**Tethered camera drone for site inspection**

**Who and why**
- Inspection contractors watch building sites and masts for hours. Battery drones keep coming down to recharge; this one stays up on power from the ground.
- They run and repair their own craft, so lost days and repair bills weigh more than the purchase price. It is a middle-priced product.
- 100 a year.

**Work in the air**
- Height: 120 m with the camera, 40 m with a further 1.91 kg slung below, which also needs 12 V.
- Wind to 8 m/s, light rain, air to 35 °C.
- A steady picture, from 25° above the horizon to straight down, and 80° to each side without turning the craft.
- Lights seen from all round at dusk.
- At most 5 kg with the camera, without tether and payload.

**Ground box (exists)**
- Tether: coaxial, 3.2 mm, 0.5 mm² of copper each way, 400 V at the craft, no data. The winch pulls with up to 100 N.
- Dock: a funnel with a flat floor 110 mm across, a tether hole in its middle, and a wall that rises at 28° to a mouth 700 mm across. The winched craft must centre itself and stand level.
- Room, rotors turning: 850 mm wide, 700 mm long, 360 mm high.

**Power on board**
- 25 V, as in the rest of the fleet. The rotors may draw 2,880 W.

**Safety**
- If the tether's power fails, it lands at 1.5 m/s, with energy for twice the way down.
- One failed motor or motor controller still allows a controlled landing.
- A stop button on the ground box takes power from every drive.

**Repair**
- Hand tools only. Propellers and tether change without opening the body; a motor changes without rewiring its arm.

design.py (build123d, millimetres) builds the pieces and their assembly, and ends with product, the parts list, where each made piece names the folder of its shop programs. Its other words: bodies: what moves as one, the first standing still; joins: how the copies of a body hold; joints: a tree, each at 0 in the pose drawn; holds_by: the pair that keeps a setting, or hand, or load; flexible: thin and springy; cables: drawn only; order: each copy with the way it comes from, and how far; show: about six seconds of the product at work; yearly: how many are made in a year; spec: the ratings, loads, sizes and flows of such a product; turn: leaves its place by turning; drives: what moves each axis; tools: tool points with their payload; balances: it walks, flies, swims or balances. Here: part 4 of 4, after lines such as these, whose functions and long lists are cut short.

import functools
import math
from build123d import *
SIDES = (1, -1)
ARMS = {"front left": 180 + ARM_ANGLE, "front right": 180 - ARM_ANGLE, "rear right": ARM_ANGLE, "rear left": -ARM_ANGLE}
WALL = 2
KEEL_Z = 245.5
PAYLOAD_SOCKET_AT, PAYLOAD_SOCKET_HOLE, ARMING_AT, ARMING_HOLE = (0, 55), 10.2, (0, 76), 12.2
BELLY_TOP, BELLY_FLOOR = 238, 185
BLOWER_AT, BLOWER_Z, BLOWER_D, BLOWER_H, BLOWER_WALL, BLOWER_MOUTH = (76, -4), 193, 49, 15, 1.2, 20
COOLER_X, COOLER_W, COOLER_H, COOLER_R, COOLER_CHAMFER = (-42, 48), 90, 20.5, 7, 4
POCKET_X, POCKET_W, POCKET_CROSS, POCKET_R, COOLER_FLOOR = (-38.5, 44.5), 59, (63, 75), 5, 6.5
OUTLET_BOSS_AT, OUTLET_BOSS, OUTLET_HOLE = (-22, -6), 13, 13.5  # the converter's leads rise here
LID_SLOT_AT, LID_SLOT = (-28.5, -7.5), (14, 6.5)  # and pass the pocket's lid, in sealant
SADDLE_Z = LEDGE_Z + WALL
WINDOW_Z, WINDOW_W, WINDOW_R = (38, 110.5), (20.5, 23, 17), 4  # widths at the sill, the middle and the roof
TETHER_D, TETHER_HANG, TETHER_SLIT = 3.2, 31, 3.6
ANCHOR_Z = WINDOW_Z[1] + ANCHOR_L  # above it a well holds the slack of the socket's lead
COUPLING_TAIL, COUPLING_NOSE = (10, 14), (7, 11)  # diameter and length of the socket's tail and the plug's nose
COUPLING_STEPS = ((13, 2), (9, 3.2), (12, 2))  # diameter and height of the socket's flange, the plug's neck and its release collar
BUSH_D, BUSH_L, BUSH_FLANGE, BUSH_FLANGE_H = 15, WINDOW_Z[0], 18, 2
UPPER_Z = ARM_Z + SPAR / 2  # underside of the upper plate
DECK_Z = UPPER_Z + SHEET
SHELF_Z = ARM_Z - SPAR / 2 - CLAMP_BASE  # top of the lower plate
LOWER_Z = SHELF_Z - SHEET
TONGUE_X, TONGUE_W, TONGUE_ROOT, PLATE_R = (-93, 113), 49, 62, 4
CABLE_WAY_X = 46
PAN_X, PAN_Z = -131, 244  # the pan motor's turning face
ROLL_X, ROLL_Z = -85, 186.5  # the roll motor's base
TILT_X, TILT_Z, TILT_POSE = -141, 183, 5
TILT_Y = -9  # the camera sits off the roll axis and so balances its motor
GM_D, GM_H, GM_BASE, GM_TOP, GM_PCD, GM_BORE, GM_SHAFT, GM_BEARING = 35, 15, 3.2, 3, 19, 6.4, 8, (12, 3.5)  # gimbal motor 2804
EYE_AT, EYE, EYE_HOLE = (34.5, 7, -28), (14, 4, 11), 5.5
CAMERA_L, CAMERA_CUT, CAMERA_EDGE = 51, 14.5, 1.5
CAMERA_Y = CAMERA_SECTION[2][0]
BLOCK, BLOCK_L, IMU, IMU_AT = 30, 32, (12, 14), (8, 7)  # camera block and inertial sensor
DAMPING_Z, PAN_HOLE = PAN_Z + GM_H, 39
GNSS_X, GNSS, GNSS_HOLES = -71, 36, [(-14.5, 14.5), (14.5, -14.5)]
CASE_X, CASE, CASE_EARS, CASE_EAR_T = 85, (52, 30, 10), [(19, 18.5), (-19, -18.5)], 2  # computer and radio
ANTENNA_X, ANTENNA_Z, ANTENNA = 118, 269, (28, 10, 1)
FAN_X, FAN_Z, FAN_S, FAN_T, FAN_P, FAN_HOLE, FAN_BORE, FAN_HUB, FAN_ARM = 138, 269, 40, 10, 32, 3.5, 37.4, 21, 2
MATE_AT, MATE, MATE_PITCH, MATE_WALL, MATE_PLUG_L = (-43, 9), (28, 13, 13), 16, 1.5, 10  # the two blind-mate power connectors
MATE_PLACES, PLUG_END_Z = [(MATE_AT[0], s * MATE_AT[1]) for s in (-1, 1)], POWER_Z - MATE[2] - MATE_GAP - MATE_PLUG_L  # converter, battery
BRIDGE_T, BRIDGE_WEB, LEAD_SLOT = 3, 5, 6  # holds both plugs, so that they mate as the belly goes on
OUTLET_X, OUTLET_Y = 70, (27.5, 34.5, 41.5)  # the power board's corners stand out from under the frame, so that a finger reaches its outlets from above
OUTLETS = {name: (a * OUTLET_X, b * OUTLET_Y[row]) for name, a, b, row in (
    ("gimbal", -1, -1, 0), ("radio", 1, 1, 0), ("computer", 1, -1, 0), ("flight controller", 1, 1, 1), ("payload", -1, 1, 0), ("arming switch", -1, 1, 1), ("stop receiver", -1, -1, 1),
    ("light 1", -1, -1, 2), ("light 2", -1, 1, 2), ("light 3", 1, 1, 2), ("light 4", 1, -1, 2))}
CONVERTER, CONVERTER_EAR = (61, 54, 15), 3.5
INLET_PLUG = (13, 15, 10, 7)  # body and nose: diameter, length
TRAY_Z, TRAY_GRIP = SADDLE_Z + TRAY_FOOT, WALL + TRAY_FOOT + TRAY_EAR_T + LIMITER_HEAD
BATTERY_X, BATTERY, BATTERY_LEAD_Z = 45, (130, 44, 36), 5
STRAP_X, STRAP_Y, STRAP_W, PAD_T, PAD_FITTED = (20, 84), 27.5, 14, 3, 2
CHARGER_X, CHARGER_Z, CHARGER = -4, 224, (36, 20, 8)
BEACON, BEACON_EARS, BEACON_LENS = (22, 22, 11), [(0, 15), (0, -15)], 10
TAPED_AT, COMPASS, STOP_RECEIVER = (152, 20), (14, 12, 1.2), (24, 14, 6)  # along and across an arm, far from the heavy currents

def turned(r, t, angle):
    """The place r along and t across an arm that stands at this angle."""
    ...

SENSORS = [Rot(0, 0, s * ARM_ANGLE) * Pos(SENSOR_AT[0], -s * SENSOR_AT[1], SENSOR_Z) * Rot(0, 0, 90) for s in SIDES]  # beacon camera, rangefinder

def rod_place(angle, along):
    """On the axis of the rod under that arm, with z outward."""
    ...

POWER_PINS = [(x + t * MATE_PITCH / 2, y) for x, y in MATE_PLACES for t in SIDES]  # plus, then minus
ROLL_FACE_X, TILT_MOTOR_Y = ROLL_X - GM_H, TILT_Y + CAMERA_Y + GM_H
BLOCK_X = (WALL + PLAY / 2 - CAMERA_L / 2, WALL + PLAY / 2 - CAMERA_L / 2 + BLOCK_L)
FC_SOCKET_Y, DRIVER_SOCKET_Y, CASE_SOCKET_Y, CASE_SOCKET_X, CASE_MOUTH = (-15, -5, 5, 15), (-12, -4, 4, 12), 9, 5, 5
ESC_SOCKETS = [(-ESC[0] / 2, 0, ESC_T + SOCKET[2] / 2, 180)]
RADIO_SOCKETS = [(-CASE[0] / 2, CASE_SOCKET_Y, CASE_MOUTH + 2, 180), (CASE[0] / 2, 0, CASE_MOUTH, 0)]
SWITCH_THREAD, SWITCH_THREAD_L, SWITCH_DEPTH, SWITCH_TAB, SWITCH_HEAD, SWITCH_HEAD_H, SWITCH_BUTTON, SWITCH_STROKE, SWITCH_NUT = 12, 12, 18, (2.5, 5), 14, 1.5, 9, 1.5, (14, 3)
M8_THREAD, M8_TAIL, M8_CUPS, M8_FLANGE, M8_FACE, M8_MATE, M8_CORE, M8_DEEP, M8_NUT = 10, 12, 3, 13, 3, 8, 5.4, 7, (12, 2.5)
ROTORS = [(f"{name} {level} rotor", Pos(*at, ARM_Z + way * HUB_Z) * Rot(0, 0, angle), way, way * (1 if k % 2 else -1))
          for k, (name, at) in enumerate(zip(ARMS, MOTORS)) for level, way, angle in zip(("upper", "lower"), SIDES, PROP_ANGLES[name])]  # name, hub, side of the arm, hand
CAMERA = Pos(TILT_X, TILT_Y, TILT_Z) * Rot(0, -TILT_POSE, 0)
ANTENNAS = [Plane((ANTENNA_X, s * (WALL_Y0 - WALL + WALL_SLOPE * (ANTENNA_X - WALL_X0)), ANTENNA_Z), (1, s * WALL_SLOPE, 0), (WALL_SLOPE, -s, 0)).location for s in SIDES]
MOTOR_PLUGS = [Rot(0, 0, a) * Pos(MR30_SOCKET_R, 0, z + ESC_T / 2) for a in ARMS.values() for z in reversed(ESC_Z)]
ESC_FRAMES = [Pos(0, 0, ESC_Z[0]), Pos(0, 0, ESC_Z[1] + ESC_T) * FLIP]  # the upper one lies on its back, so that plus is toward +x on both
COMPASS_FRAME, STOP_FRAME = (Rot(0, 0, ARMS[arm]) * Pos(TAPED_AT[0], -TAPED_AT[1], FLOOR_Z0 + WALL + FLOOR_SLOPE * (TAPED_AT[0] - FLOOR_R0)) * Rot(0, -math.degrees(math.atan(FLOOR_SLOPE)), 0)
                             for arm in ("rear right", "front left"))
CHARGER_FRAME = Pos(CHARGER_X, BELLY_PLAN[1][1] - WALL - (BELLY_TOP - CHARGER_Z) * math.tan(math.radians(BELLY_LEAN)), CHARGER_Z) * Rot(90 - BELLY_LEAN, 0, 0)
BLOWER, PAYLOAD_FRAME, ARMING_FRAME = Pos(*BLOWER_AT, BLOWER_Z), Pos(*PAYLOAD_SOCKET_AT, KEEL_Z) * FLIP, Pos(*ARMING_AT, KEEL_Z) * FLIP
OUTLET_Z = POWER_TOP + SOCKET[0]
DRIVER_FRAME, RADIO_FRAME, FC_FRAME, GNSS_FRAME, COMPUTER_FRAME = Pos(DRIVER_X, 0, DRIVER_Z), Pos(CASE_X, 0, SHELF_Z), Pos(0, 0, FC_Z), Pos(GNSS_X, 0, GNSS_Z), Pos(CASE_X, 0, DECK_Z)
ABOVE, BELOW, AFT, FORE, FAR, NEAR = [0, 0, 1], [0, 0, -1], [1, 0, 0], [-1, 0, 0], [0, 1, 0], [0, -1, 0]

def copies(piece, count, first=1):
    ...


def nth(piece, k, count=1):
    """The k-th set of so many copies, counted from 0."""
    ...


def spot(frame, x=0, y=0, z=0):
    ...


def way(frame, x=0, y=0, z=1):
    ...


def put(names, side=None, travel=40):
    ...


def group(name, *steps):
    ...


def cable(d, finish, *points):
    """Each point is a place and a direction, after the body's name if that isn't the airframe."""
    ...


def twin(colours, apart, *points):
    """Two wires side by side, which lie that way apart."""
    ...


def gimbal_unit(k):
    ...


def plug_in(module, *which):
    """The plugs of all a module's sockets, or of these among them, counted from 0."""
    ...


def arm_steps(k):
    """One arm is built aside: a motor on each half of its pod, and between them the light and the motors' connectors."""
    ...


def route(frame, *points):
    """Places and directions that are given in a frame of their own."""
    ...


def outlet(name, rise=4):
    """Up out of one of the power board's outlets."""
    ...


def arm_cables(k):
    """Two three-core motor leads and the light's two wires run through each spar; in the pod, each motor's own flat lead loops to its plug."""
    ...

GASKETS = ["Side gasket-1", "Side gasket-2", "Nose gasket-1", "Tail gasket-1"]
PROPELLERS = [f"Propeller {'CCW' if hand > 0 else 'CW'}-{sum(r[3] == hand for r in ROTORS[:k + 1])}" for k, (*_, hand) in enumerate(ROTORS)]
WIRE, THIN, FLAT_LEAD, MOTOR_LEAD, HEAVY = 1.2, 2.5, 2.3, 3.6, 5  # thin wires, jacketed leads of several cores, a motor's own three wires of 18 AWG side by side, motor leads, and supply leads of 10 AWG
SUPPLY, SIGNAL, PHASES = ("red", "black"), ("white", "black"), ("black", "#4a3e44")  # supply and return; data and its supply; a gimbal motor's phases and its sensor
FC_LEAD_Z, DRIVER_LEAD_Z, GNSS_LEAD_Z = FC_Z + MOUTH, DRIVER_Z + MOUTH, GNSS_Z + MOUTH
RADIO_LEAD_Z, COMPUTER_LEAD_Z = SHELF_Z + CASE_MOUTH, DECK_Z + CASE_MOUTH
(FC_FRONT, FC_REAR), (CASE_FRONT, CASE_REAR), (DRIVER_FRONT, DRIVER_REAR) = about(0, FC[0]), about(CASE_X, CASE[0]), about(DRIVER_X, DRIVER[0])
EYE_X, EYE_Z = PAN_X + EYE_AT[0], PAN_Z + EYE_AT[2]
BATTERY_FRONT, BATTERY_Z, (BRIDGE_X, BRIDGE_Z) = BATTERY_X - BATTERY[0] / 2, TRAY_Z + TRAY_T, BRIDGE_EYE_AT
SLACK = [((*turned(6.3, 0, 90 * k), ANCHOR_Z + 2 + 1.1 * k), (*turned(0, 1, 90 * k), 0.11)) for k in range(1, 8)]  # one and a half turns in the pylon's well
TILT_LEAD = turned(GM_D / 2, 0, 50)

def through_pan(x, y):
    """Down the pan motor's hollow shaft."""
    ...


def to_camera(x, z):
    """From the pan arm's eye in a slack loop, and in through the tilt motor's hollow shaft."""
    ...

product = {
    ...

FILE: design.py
    # Tether, 400 V, 2.8 A in loaded hover and 7.5 A at most: tether plug and socket, slack lead, inlet plug, fused inlet of the converter. It is coaxial, 0.5 mm2 each way, with 0.4 mm of insulation,
    # an aramid braid and a 0.4 mm jacket; it floats, the ground box watches its insulation, and no metal is earthed. It carries no data: video and commands go by radio.
    # Bus, 25 V, 115 A peak: converter and battery (22.2 V, 135 A peak) each join it by a blind-mate connector and an ideal diode. Above 26.4 V a clamp leads the rotors' braking current into the pack.
    # A fused tap (3 A) on the converter's plug feeds the blower and the charger, which refills the pack at 2 A and stops at 4.1 V a cell; the pack's data reach the power board by its plug's signal pins.
    # Stop: the pack's switch is closed only while a wired loop runs through the arming switch and the stop receiver's contact; the converter runs only while the arming switch is closed.
    # The ground box's stop button cuts the tether and opens that contact, so that no drive has power, whatever the computer does. If only the tether fails, the craft lands on its battery.
    # Each speed controller takes up to 65 A by two screwed bus posts, and its signal from the flight controller; the upper one feeds the upper motors, the lower one the lower,
    # up to 16 A each, by a three-core lead with an MR30 at the controller and another in the pod.
    # 12 V, 3 A, from the power board: four lights, radio, stop receiver, payload socket (0.8 A, with a fuse of its own), and the gimbal controller, which has two leads to each gimbal motor, for its phases and its angle sensor,
    # and one straight to the inertial sensor on the camera.
    # 5 V, 3 A, from the power board: computer, with fan, beacon camera, rangefinder and camera. A second 5 V, with a fuse and regulator of its own: flight controller, with satellite receiver and compass.
    # Heat in loaded hover: 7 m3/h through the cooler's fins take 2 W/K, so the converter's 44 W warm it by 22 K; 7 m3/h through the hull and 1.2 W/K from the frame keep the speed controllers under 80 C at 35 C.
    "cables": [
        cable(TETHER_D, "black rubber", ((0, 0, -TETHER_HANG), ABOVE), ((0, 0, WINDOW_Z[1] - sum(height for _, height in COUPLING_STEPS)), ABOVE)),
        *twin(SUPPLY, ABOVE, ((0, 0, WINDOW_Z[1] + COUPLING_TAIL[1]), ABOVE), ((3, -1, ANCHOR_Z - 4), (0.2, 0.3, 1)), *SLACK, ((4.5, -1, ANCHOR_Z + 11.5), (-0.2, 1, 0.6)),
              ((0, 0, BELLY_FLOOR - CONVERTER[2] - INLET_PLUG[1]), (-0.7, -0.2, 1))),
        *[cable(HEAVY, colour, ((OUTLET_BOSS_AT[0] + s * 2.7, OUTLET_BOSS_AT[1], BELLY_FLOOR + COOLER_FLOOR), ABOVE), ((LID_SLOT_AT[0] + s * 3, LID_SLOT_AT[1], SADDLE_Z - 1), (-lean, -0.1, 1)), ((*pin, PLUG_END_Z), ABOVE))
          for s, lean, pin, colour in zip(SIDES, (0.55, 0.75), POWER_PINS[:2], ("red rubber", "black rubber"))],
        cable(WIRE, "white plastic", ((OUTLET_BOSS_AT[0], OUTLET_BOSS_AT[1] + 2.4, BELLY_FLOOR + COOLER_FLOOR), ABOVE), ((LID_SLOT_AT[0], LID_SLOT_AT[1] + 2.4, SADDLE_Z - 1), (-0.65, -0.1, 1)),
              *[((MATE_AT[0], 1.5 - MATE_AT[1], z), ABOVE) for z in (PLUG_END_Z - BRIDGE_T, PLUG_END_Z)]),  # the converter's enable input
        *[cable(HEAVY, colour, ((BATTERY_FRONT, y + k * HEAVY, BATTERY_Z + BATTERY_LEAD_Z), FORE), ((x, y, PLUG_END_Z), ABOVE)) for k, ((x, y), colour) in enumerate(zip(POWER_PINS[2:], ("red rubber", "black rubber")))],
        *twin(SIGNAL, FAR, ((BATTERY_FRONT, 4, BRIDGE_Z), FORE), ((BRIDGE_X + 5, 4, BRIDGE_Z), FORE), *[((*MATE_PLACES[1], z), ABOVE) for z in (PLUG_END_Z - BRIDGE_T, PLUG_END_Z)]),
        *twin(SUPPLY, ABOVE, *route(BLOWER, ((*turned(BLOWER_D / 2, 0, 215), 10), (-0.8, -0.6, 0.3))), ((COOLER_X[1] + 3.5, -27, TRAY_Z + 2), (-0.3, -0.6, 1)), ((COOLER_X[1] - 8, -34.5, BRIDGE_Z), FORE),
              ((BRIDGE_X + 14, -34, BRIDGE_Z), FORE), ((BRIDGE_X, -18, BRIDGE_Z), FAR), *[((*MATE_PLACES[0], z), ABOVE) for z in (PLUG_END_Z - BRIDGE_T, PLUG_END_Z)]),
        *twin(SUPPLY, ABOVE, *route(CHARGER_FRAME, ((-CHARGER[0] / 2, 0, CHARGER[2] / 2), FORE)), *[((BRIDGE_X, y, BRIDGE_Z), NEAR) for y in (18, 0)], ((MATE_AT[0] + 2, -MATE_AT[1], PLUG_END_Z), ABOVE)),
        *twin(SUPPLY, ABOVE, *route(CHARGER_FRAME, ((CHARGER[0] / 2, 0, CHARGER[2] / 2), AFT)), ((STRAP_X[0] + 4, 35, CHARGER_Z), AFT), ((STRAP_X[0] + 14, BATTERY[1] / 2, CHARGER_Z), NEAR)),
        *[lead for k in range(4) for lead in arm_cables(k)],
        *[wire for frame, y, across in zip(ESC_FRAMES, FC_SOCKET_Y[:2], (-5, -1.5))
          for wire in twin(SIGNAL, FAR, (spot(frame, *ESC_SOCKETS[0][:3]), FORE), ((-CABLE_WAY_X + 3, across, DECK_Z + 1), ABOVE), ((FC_FRONT, y, FC_LEAD_Z), AFT))],
        *twin(SUPPLY, AFT, *outlet("flight controller", 24), ((TONGUE_ROOT - 14, 14, FC_LEAD_Z), (-1, -0.8, 0)), ((FC_REAR, FC_SOCKET_Y[2], FC_LEAD_Z), FORE)),
        *twin(SUPPLY, AFT, *outlet("computer", 20), ((CASE_FRONT - 7, -19, COMPUTER_LEAD_Z), (-0.5, 1, 0)), ((CASE_FRONT, -CASE_SOCKET_Y, COMPUTER_LEAD_Z), AFT)),
        *twin(SUPPLY, ABOVE, *outlet("radio"), ((CASE_FRONT - 7, 17, RADIO_LEAD_Z + 2), (-0.5, -1, 0)), (spot(RADIO_FRAME, *RADIO_SOCKETS[0][:3]), AFT)),
        *twin(SUPPLY, ABOVE, *outlet("gimbal"), ((DRIVER_REAR + 8, -16, DRIVER_LEAD_Z), (0.4, 1, 0)), ((DRIVER_REAR, FC_SOCKET_Y[1], DRIVER_LEAD_Z), FORE)),
        *[wire for name, colours, x, y, z in (("payload", SUPPLY, *PAYLOAD_SOCKET_AT, KEEL_Z + M8_TAIL + M8_CUPS), ("arming switch", SIGNAL, *ARMING_AT, KEEL_Z + SWITCH_DEPTH + SWITCH_TAB[1]))
          for wire in twin(colours, FAR, *outlet(name, 2), ((-OUTLET_X + 8, OUTLETS[name][1] + 4, LOWER_Z + 1), (1, 0.6, -0.2)), ((-48, OUTLETS[name][1] + 13, OUTLET_Z), (1, 0.4, -0.1)),
                           ((-22, y - 8 * (y > PAYLOAD_SOCKET_AT[1]), OUTLET_Z - 1), (1, 0.5, 0)), ((x - 6, y, z + 5), AFT), ((x, y, z), BELOW))],
        *twin(SIGNAL, ABOVE, *outlet("stop receiver", 2), ((-OUTLET_X - 8, -48, LOWER_Z + 3), (-0.3, -1, 0)), *route(STOP_FRAME, ((-STOP_RECEIVER[0] / 2, 0, STOP_RECEIVER[2] / 2), AFT))),
        *twin(SIGNAL, FAR, ((FC_FRONT, FC_SOCKET_Y[3], FC_LEAD_Z), FORE), ((GNSS_X + GNSS / 2, FC_SOCKET_Y[3] - 2, GNSS_LEAD_Z), FORE)),
        *twin(SIGNAL, ABOVE, ((FC_REAR, FC_SOCKET_Y[3], FC_LEAD_Z), AFT), ((CASE_FRONT, 36, DECK_Z + 4), (0.6, 0.8, -0.2)), *route(COMPASS_FRAME, ((-28, 0, 20), (1, 0, -0.5)), ((-4, 0, COMPASS[2]), (1, 0, -1.5)))),
        *twin(SIGNAL, FAR, ((FC_FRONT, FC_SOCKET_Y[2], FC_LEAD_Z), FORE), ((-CABLE_WAY_X - 2, FC_SOCKET_Y[2], UPPER_Z + 1), BELOW), ((DRIVER_REAR, FC_SOCKET_Y[2], DRIVER_LEAD_Z), FORE)),
        *twin(SIGNAL, FAR, ((FC_REAR, FC_SOCKET_Y[1], FC_LEAD_Z), AFT), ((CASE_FRONT, 0, COMPUTER_LEAD_Z), AFT)),
        cable(THIN, "blue plastic", ((CASE_REAR, 0, RADIO_LEAD_Z), AFT), ((CASE_REAR + 9, 0, (RADIO_LEAD_Z + COMPUTER_LEAD_Z) / 2), ABOVE), ((CASE_REAR, 0, COMPUTER_LEAD_Z), FORE)),
        *twin(SUPPLY, FAR, ((CASE_REAR, CASE_SOCKET_Y, COMPUTER_LEAD_Z), AFT), ((FAN_X - 1, CASE_SOCKET_Y, COMPUTER_LEAD_Z), AFT), ((FAN_X + FAN_T / 2, CASE_SOCKET_Y, FAN_Z + FAN_S / 2), BELOW)),
        *[cable(WIRE, "grey plastic", ((CASE_REAR, s * 11, RADIO_LEAD_Z), AFT), ((CASE_REAR + 8, s * 21, RADIO_LEAD_Z - 2), (0, s, -0.15)), (spot(p, z=ANTENNA[2]), way(p, z=-1))) for s, p in zip(SIDES, ANTENNAS)],
        *[wire for s, frame in zip(SIDES, SENSORS) for wire in twin(SIGNAL, AFT, (spot(frame, z=BEACON[2]), ABOVE), ((CASE_X + CASE_SOCKET_X, s * 45, UPPER_Z - 2), (0, -s, 0.4)),
                                                                    ((CASE_X + CASE_SOCKET_X, s * CASE[1] / 2, COMPUTER_LEAD_Z), (0, -s, 0)))],
        *twin(PHASES, FAR, ((DRIVER_FRONT, DRIVER_SOCKET_Y[1], DRIVER_LEAD_Z), FORE), ((PAN_X + GM_D / 2 + 9, 0, SHELF_Z - 2), BELOW), ((PAN_X + GM_D / 2, 0, DAMPING_Z - GM_BASE / 2), FORE)),
        *twin(PHASES, FAR, ((DRIVER_FRONT, DRIVER_SOCKET_Y[0], DRIVER_LEAD_Z), FORE), ((PAN_X + 16, -6, DRIVER_LEAD_Z), FORE), *through_pan(1.6, -1.2),
              ("pan link", (PAN_X + 19, -2, EYE_Z - 1), (1, 0, -0.45)), ("pan link", (ROLL_X - 9, 0, EYE_Z - 5), (1, 0, -0.1)), ("pan link", (ROLL_X - GM_BASE / 2, 0, ROLL_Z + GM_D / 2), BELOW)),
        *twin(PHASES, (0.6, 0.6, 0.6), ((DRIVER_FRONT, DRIVER_SOCKET_Y[2], DRIVER_LEAD_Z), FORE), ((PAN_X + 16, 2, DRIVER_LEAD_Z), FORE), *through_pan(1, 1.4),
              ("pan link", (PAN_X + 21, -4, EYE_Z + 3), (1, -0.1, -0.4)), ("pan link", (EYE_X, EYE_AT[1], EYE_Z + WIRE), FAR), ("pan link", (EYE_X - 1, 22, EYE_Z + 9), (-0.2, 1, 0.5)),
              ("pan link", (EYE_X - 11, 38, EYE_Z + 10), (-1, 0.5, -0.4)),  # a loop 25 longer than the roll needs
              ("roll link", (TILT_X + TILT_LEAD[0], TILT_MOTOR_Y - GM_BASE / 2, TILT_Z + TILT_LEAD[1]), (-TILT_LEAD[0], 0, -TILT_LEAD[1]))),
        cable(THIN, "black rubber", ((CASE_FRONT, CASE_SOCKET_Y, COMPUTER_LEAD_Z), FORE), ((FC_REAR - 6, 30, DECK_Z + 4), FORE), ((TONGUE_X[0] + 8, 24, DECK_Z + 4), FORE), ((PAN_X + 9, 6, UPPER_Z - 2), (-1, -0.8, -0.9)),
              *through_pan(-1.6, 0), ("pan link", (PAN_X + 18, -3, EYE_Z + 0.5), (1, -0.1, -0.45)), *to_camera(0, 0), ("camera", (TILT_X, TILT_Y + BLOCK / 2, TILT_Z), NEAR)),
        cable(WIRE, "black rubber", ((DRIVER_FRONT, DRIVER_SOCKET_Y[3], DRIVER_LEAD_Z), FORE), ((PAN_X + 14, 7, DRIVER_LEAD_Z), FORE), *through_pan(-0.7, 2.3),
              ("pan link", (PAN_X + 21, -6, EYE_Z + 1), (1, -0.1, -0.4)), *to_camera(1.8, 0.7),
              *[("camera", *point) for point in route(CAMERA, ((1.8, CAMERA_Y, 0.5), NEAR), ((BLOCK_X[1] - 1, BLOCK / 2 + 1.5, 0.5), AFT), ((CAMERA_L / 2 - WALL - 3.2, *IMU_AT), (1, -0.7, 0.6)))]),
    ],
    "order": [
        *[step for k in range(4) for step in arm_steps(k)],
        group("power", put("Power board-1"), put(copies("Power socket", 2), BELOW), put(copies("Outlet socket", len(OUTLETS)), ABOVE),
              put(copies("Short bus post", 2) + copies("Long bus post", 2), ABOVE), put(copies("Bus screw", 4), BELOW)),
        group("deck", put("Upper plate-1"), put(copies("Short standoff", 2, 3) + copies("Clinch nut", 6, 7), BELOW), put("Large grommet-1", ABOVE), put("Upper gap pad-1", BELOW)),
        group("frame", put("Lower plate-1"), put(copies("Short standoff", 2) + copies("Clinch nut", 6), BELOW), put(copies("Long standoff", 4), ABOVE), put(copies("Middle grommet", 2), ABOVE),
              put(copies("Root clamp", 4), ABOVE), put(copies("Clamp screw", 8), BELOW), put("@power", BELOW), put(copies("Power board screw", 4), BELOW),
              put("Lower gap pad-1", ABOVE), put(copies("Short spacer", 4), ABOVE), put("Speed controller-1", ABOVE), put(copies("Spacer", 4), ABOVE), put("Speed controller-2", ABOVE),
              put(copies("Stack screw", 4) + copies("Bus screw", 4, 5), ABOVE), put(["Gimbal controller-1", "Radio-1"], ABOVE), put(copies("Module screw", 2) + copies("Case screw", 2), ABOVE),
              *plug_in("Speed controller-1"), *plug_in("Speed controller-2"), *plug_in("Gimbal controller-1", 4, 5), *plug_in("Radio-1"),
              *[put(f"@arm {k}", ABOVE, 80) for k in range(4)],
              *[{"put": nth("Motor plug", m), "path": [way(MOTOR_PLUGS[m], 6, 0, 0), [0, 0, 40]]} for m in (1, 3, 5, 7, 0, 2, 4, 6)],
              put("@deck", ABOVE), put(copies("Clamp screw", 16, 9), ABOVE), put(copies("Gel damper", 4), ABOVE),
              put(["Flight controller-1", "Satellite receiver-1", "Computer-1"], ABOVE), put(copies("Controller screw", 4) + copies("Module screw", 2, 3) + copies("Case screw", 2, 3), ABOVE),
              *plug_in("Flight controller-1", *range(6)), *plug_in("Satellite receiver-1"), *plug_in("Computer-1", 0, 1, 3)),
        group("cover", put("Top cover-1"), put(copies("Cover insert", 7), BELOW)),
        group("tilt arm", put("Tilt arm-1"), put(copies("Tilt arm insert", 2), AFT)),
        group("lid", put("Camera lid-1"), put("Camera pad-1", FAR)),
        group("camera", put("Camera tray-1"), put(gimbal_unit(2), FAR), put(nth("Bell screw", 2, 4), NEAR), put("Inertial sensor-1", NEAR), put(["Camera block-1", "Camera glass-1"], NEAR),
              put("@lid", NEAR), put(copies("Camera screw", 4), FAR), put("@tilt arm", FAR), put(nth("Base screw", 2, 4), FAR)),
        group("roll", put("Roll bracket-1"), put(gimbal_unit(1), AFT), put(nth("Bell screw", 1, 4), FORE), put("@camera", FORE), put(copies("Tilt arm screw", 2), AFT)),
        group("gimbal", put("Damping plate-1"), put(gimbal_unit(0), BELOW), put(nth("Base screw", 0, 4), ABOVE), put("Pan arm-1", BELOW), put(nth("Bell screw", 0, 4), BELOW),
              put("@roll", FORE, 60), put(nth("Base screw", 1, 4), AFT), put("Roll cap-1", AFT), put("Roll cap screw-1", AFT)),  # a unit that is wired, balanced and tried on the bench
        group("tray", put("Battery tray-1"), put(copies("Tray insert", 4) + copies("Tray limiter", 4), ABOVE)),
        *[group(f"strap {k}", put(f"Battery strap-{k}"), put(f"Battery pad-{k}", BELOW)) for k in (1, 2)],
        group("shell", put("Belly-1"), put(copies("Belly limiter", 4), BELOW, 60)),

        group("belly", put("Cooler-1"), put(copies("Fin pack", 2), ABOVE), put("Converter-1", BELOW), put(copies("Converter screw", 4), BELOW), put("@shell", ABOVE),
              put(["Blower case-1", "Blower wheel-1"], ABOVE, 70), put(copies("Blower screw", 2), ABOVE, 60), put("@tray", ABOVE, 50), put(copies("Tray screw", 4), ABOVE, 60),
              {"put": ["Charger-1"], "path": [way(CHARGER_FRAME, z=3), [0, 0, 50]]}, put("Battery-1", ABOVE, 60), put("@strap 1", ABOVE), put("@strap 2", ABOVE), put(copies("Strap screw", 4), ABOVE),
              put(copies("Power plug", 2), ABOVE), put("Plug keeper-1", ABOVE), put(copies("Keeper screw", 2), ABOVE)),
        group("anchor", put("Tether anchor-1"), put("Tether socket-1", BELOW)),
        group("pylon", put("Pylon-1"), put(copies("Pylon limiter", 4), BELOW, 20), put("Pylon insert-1", FAR), put("@anchor", ABOVE, 70), put("Collar-1", ABOVE),
              *[put(f"{piece}-{k + 1}", way(rod_place(a, 0))) for piece in ("Rod", "Rod cap") for k, a in enumerate(ARMS.values())]),
        put("Lower hull-1"), put(copies("Hull insert", 4) + copies("Payload insert", 4) + copies("Hull limiter", 8), BELOW), put(copies("Hull insert", 6, 5), ABOVE), put(copies("Damper", 4), ABOVE),
        put(["Payload socket-1", "Arming switch-1", "Arming button-1"], BELOW), put(["Payload socket nut-1", "Arming switch nut-1"], ABOVE),
        put(["Fan frame-1", "Fan rotor-1"], ABOVE, 50), *[{"put": [name], "path": [way(p, z=5), [0, 0, 40]]} for name, p in zip(copies("Antenna", 2), ANTENNAS)],
        put(["Beacon camera-1", "Rangefinder-1", "Compass-1", "Stop receiver-1"], ABOVE), put(copies("Sensor screw", 4), ABOVE), put(GASKETS, ABOVE),
        put("@frame", ABOVE, 70), put(copies("Hull screw", 8), BELOW), put("@belly", BELOW, 60), put(copies("Belly screw", 4), BELOW, 70),
        {**put("@gimbal", BELOW), "turn": {"at": [PAN_X, 0, PAN_Z], "axis": ABOVE, "angle": 90}}, put(copies("Damper screw", 4), ABOVE),
        *[step for k in range(len(OUTLETS)) for step in plug_in(f"Outlet socket-{k + 1}")],
        *plug_in("Gimbal controller-1", 0, 1, 2, 3), *plug_in("Computer-1", 2, 4, 5, 6), *plug_in("Flight controller-1", 6),  # the leads of gimbal, camera, fan and the arms' sensors
        put("@cover", ABOVE, 60), put(copies("Cover screw", 7), BELOW, 130), put(copies("Waist screw", 2), ABOVE),
        put("Inlet plug-1", BELOW), put("@pylon", BELOW), put(copies("Pylon screw", 4), BELOW, 35),
        {"put": ["Guide bush-1"], "path": [[0, 0, BUSH_L + 2], [0, -90, 0]]}, put("Bush screw-1", FAR), {"put": ["Tether plug-1"], "path": [[0, 0, -14], [0, -90, 0]]},
        *[step for level, side in enumerate((ABOVE, BELOW)) for step in (put(PROPELLERS[level::2], side), put([s for k in range(level, 8, 2) for s in nth("Propeller screw", k, 2)], side))],
    ],
    "show": [{"light": True, "seconds": 0.3},
             *[{"move": {**{name: 1080 * (k + 1) for name, *_ in ROTORS}, "fan": 1440 * (k + 1), "blower": 1440 * (k + 1), "pan": pan, "roll": roll, "tilt": tilt}, "seconds": 1.2, "steady": True}
               for k, (pan, roll, tilt) in enumerate(((0, 0, -80), (65, 0, -35), (-65, 0, -20), (0, 25, 20), (0, 0, 0)))]],
    "spec": {"grams": 3720 + 240,
             "volts": 25, "watts": 2880,  # of the bus; the tether, its connectors and the converter's inlet carry 400 V
             "loads": [{"on": "Tether anchor-1", "newtons": 100, "way": BELOW},  # the winch's pull, through plug and socket
                       *[{"on": name, "newtons": 10, "way": BELOW} for name in copies("Payload insert", 4)],  # the payload, at twice its weight
                       {"on": "Rod cap-1", "newtons": 60, "way": ABOVE},  # one rod meets the dock first, or the loaded craft is lifted by it
                       *[{"on": name, "newtons": 18, "way": ABOVE} for name in copies("Motor bell", 2)]]},
}
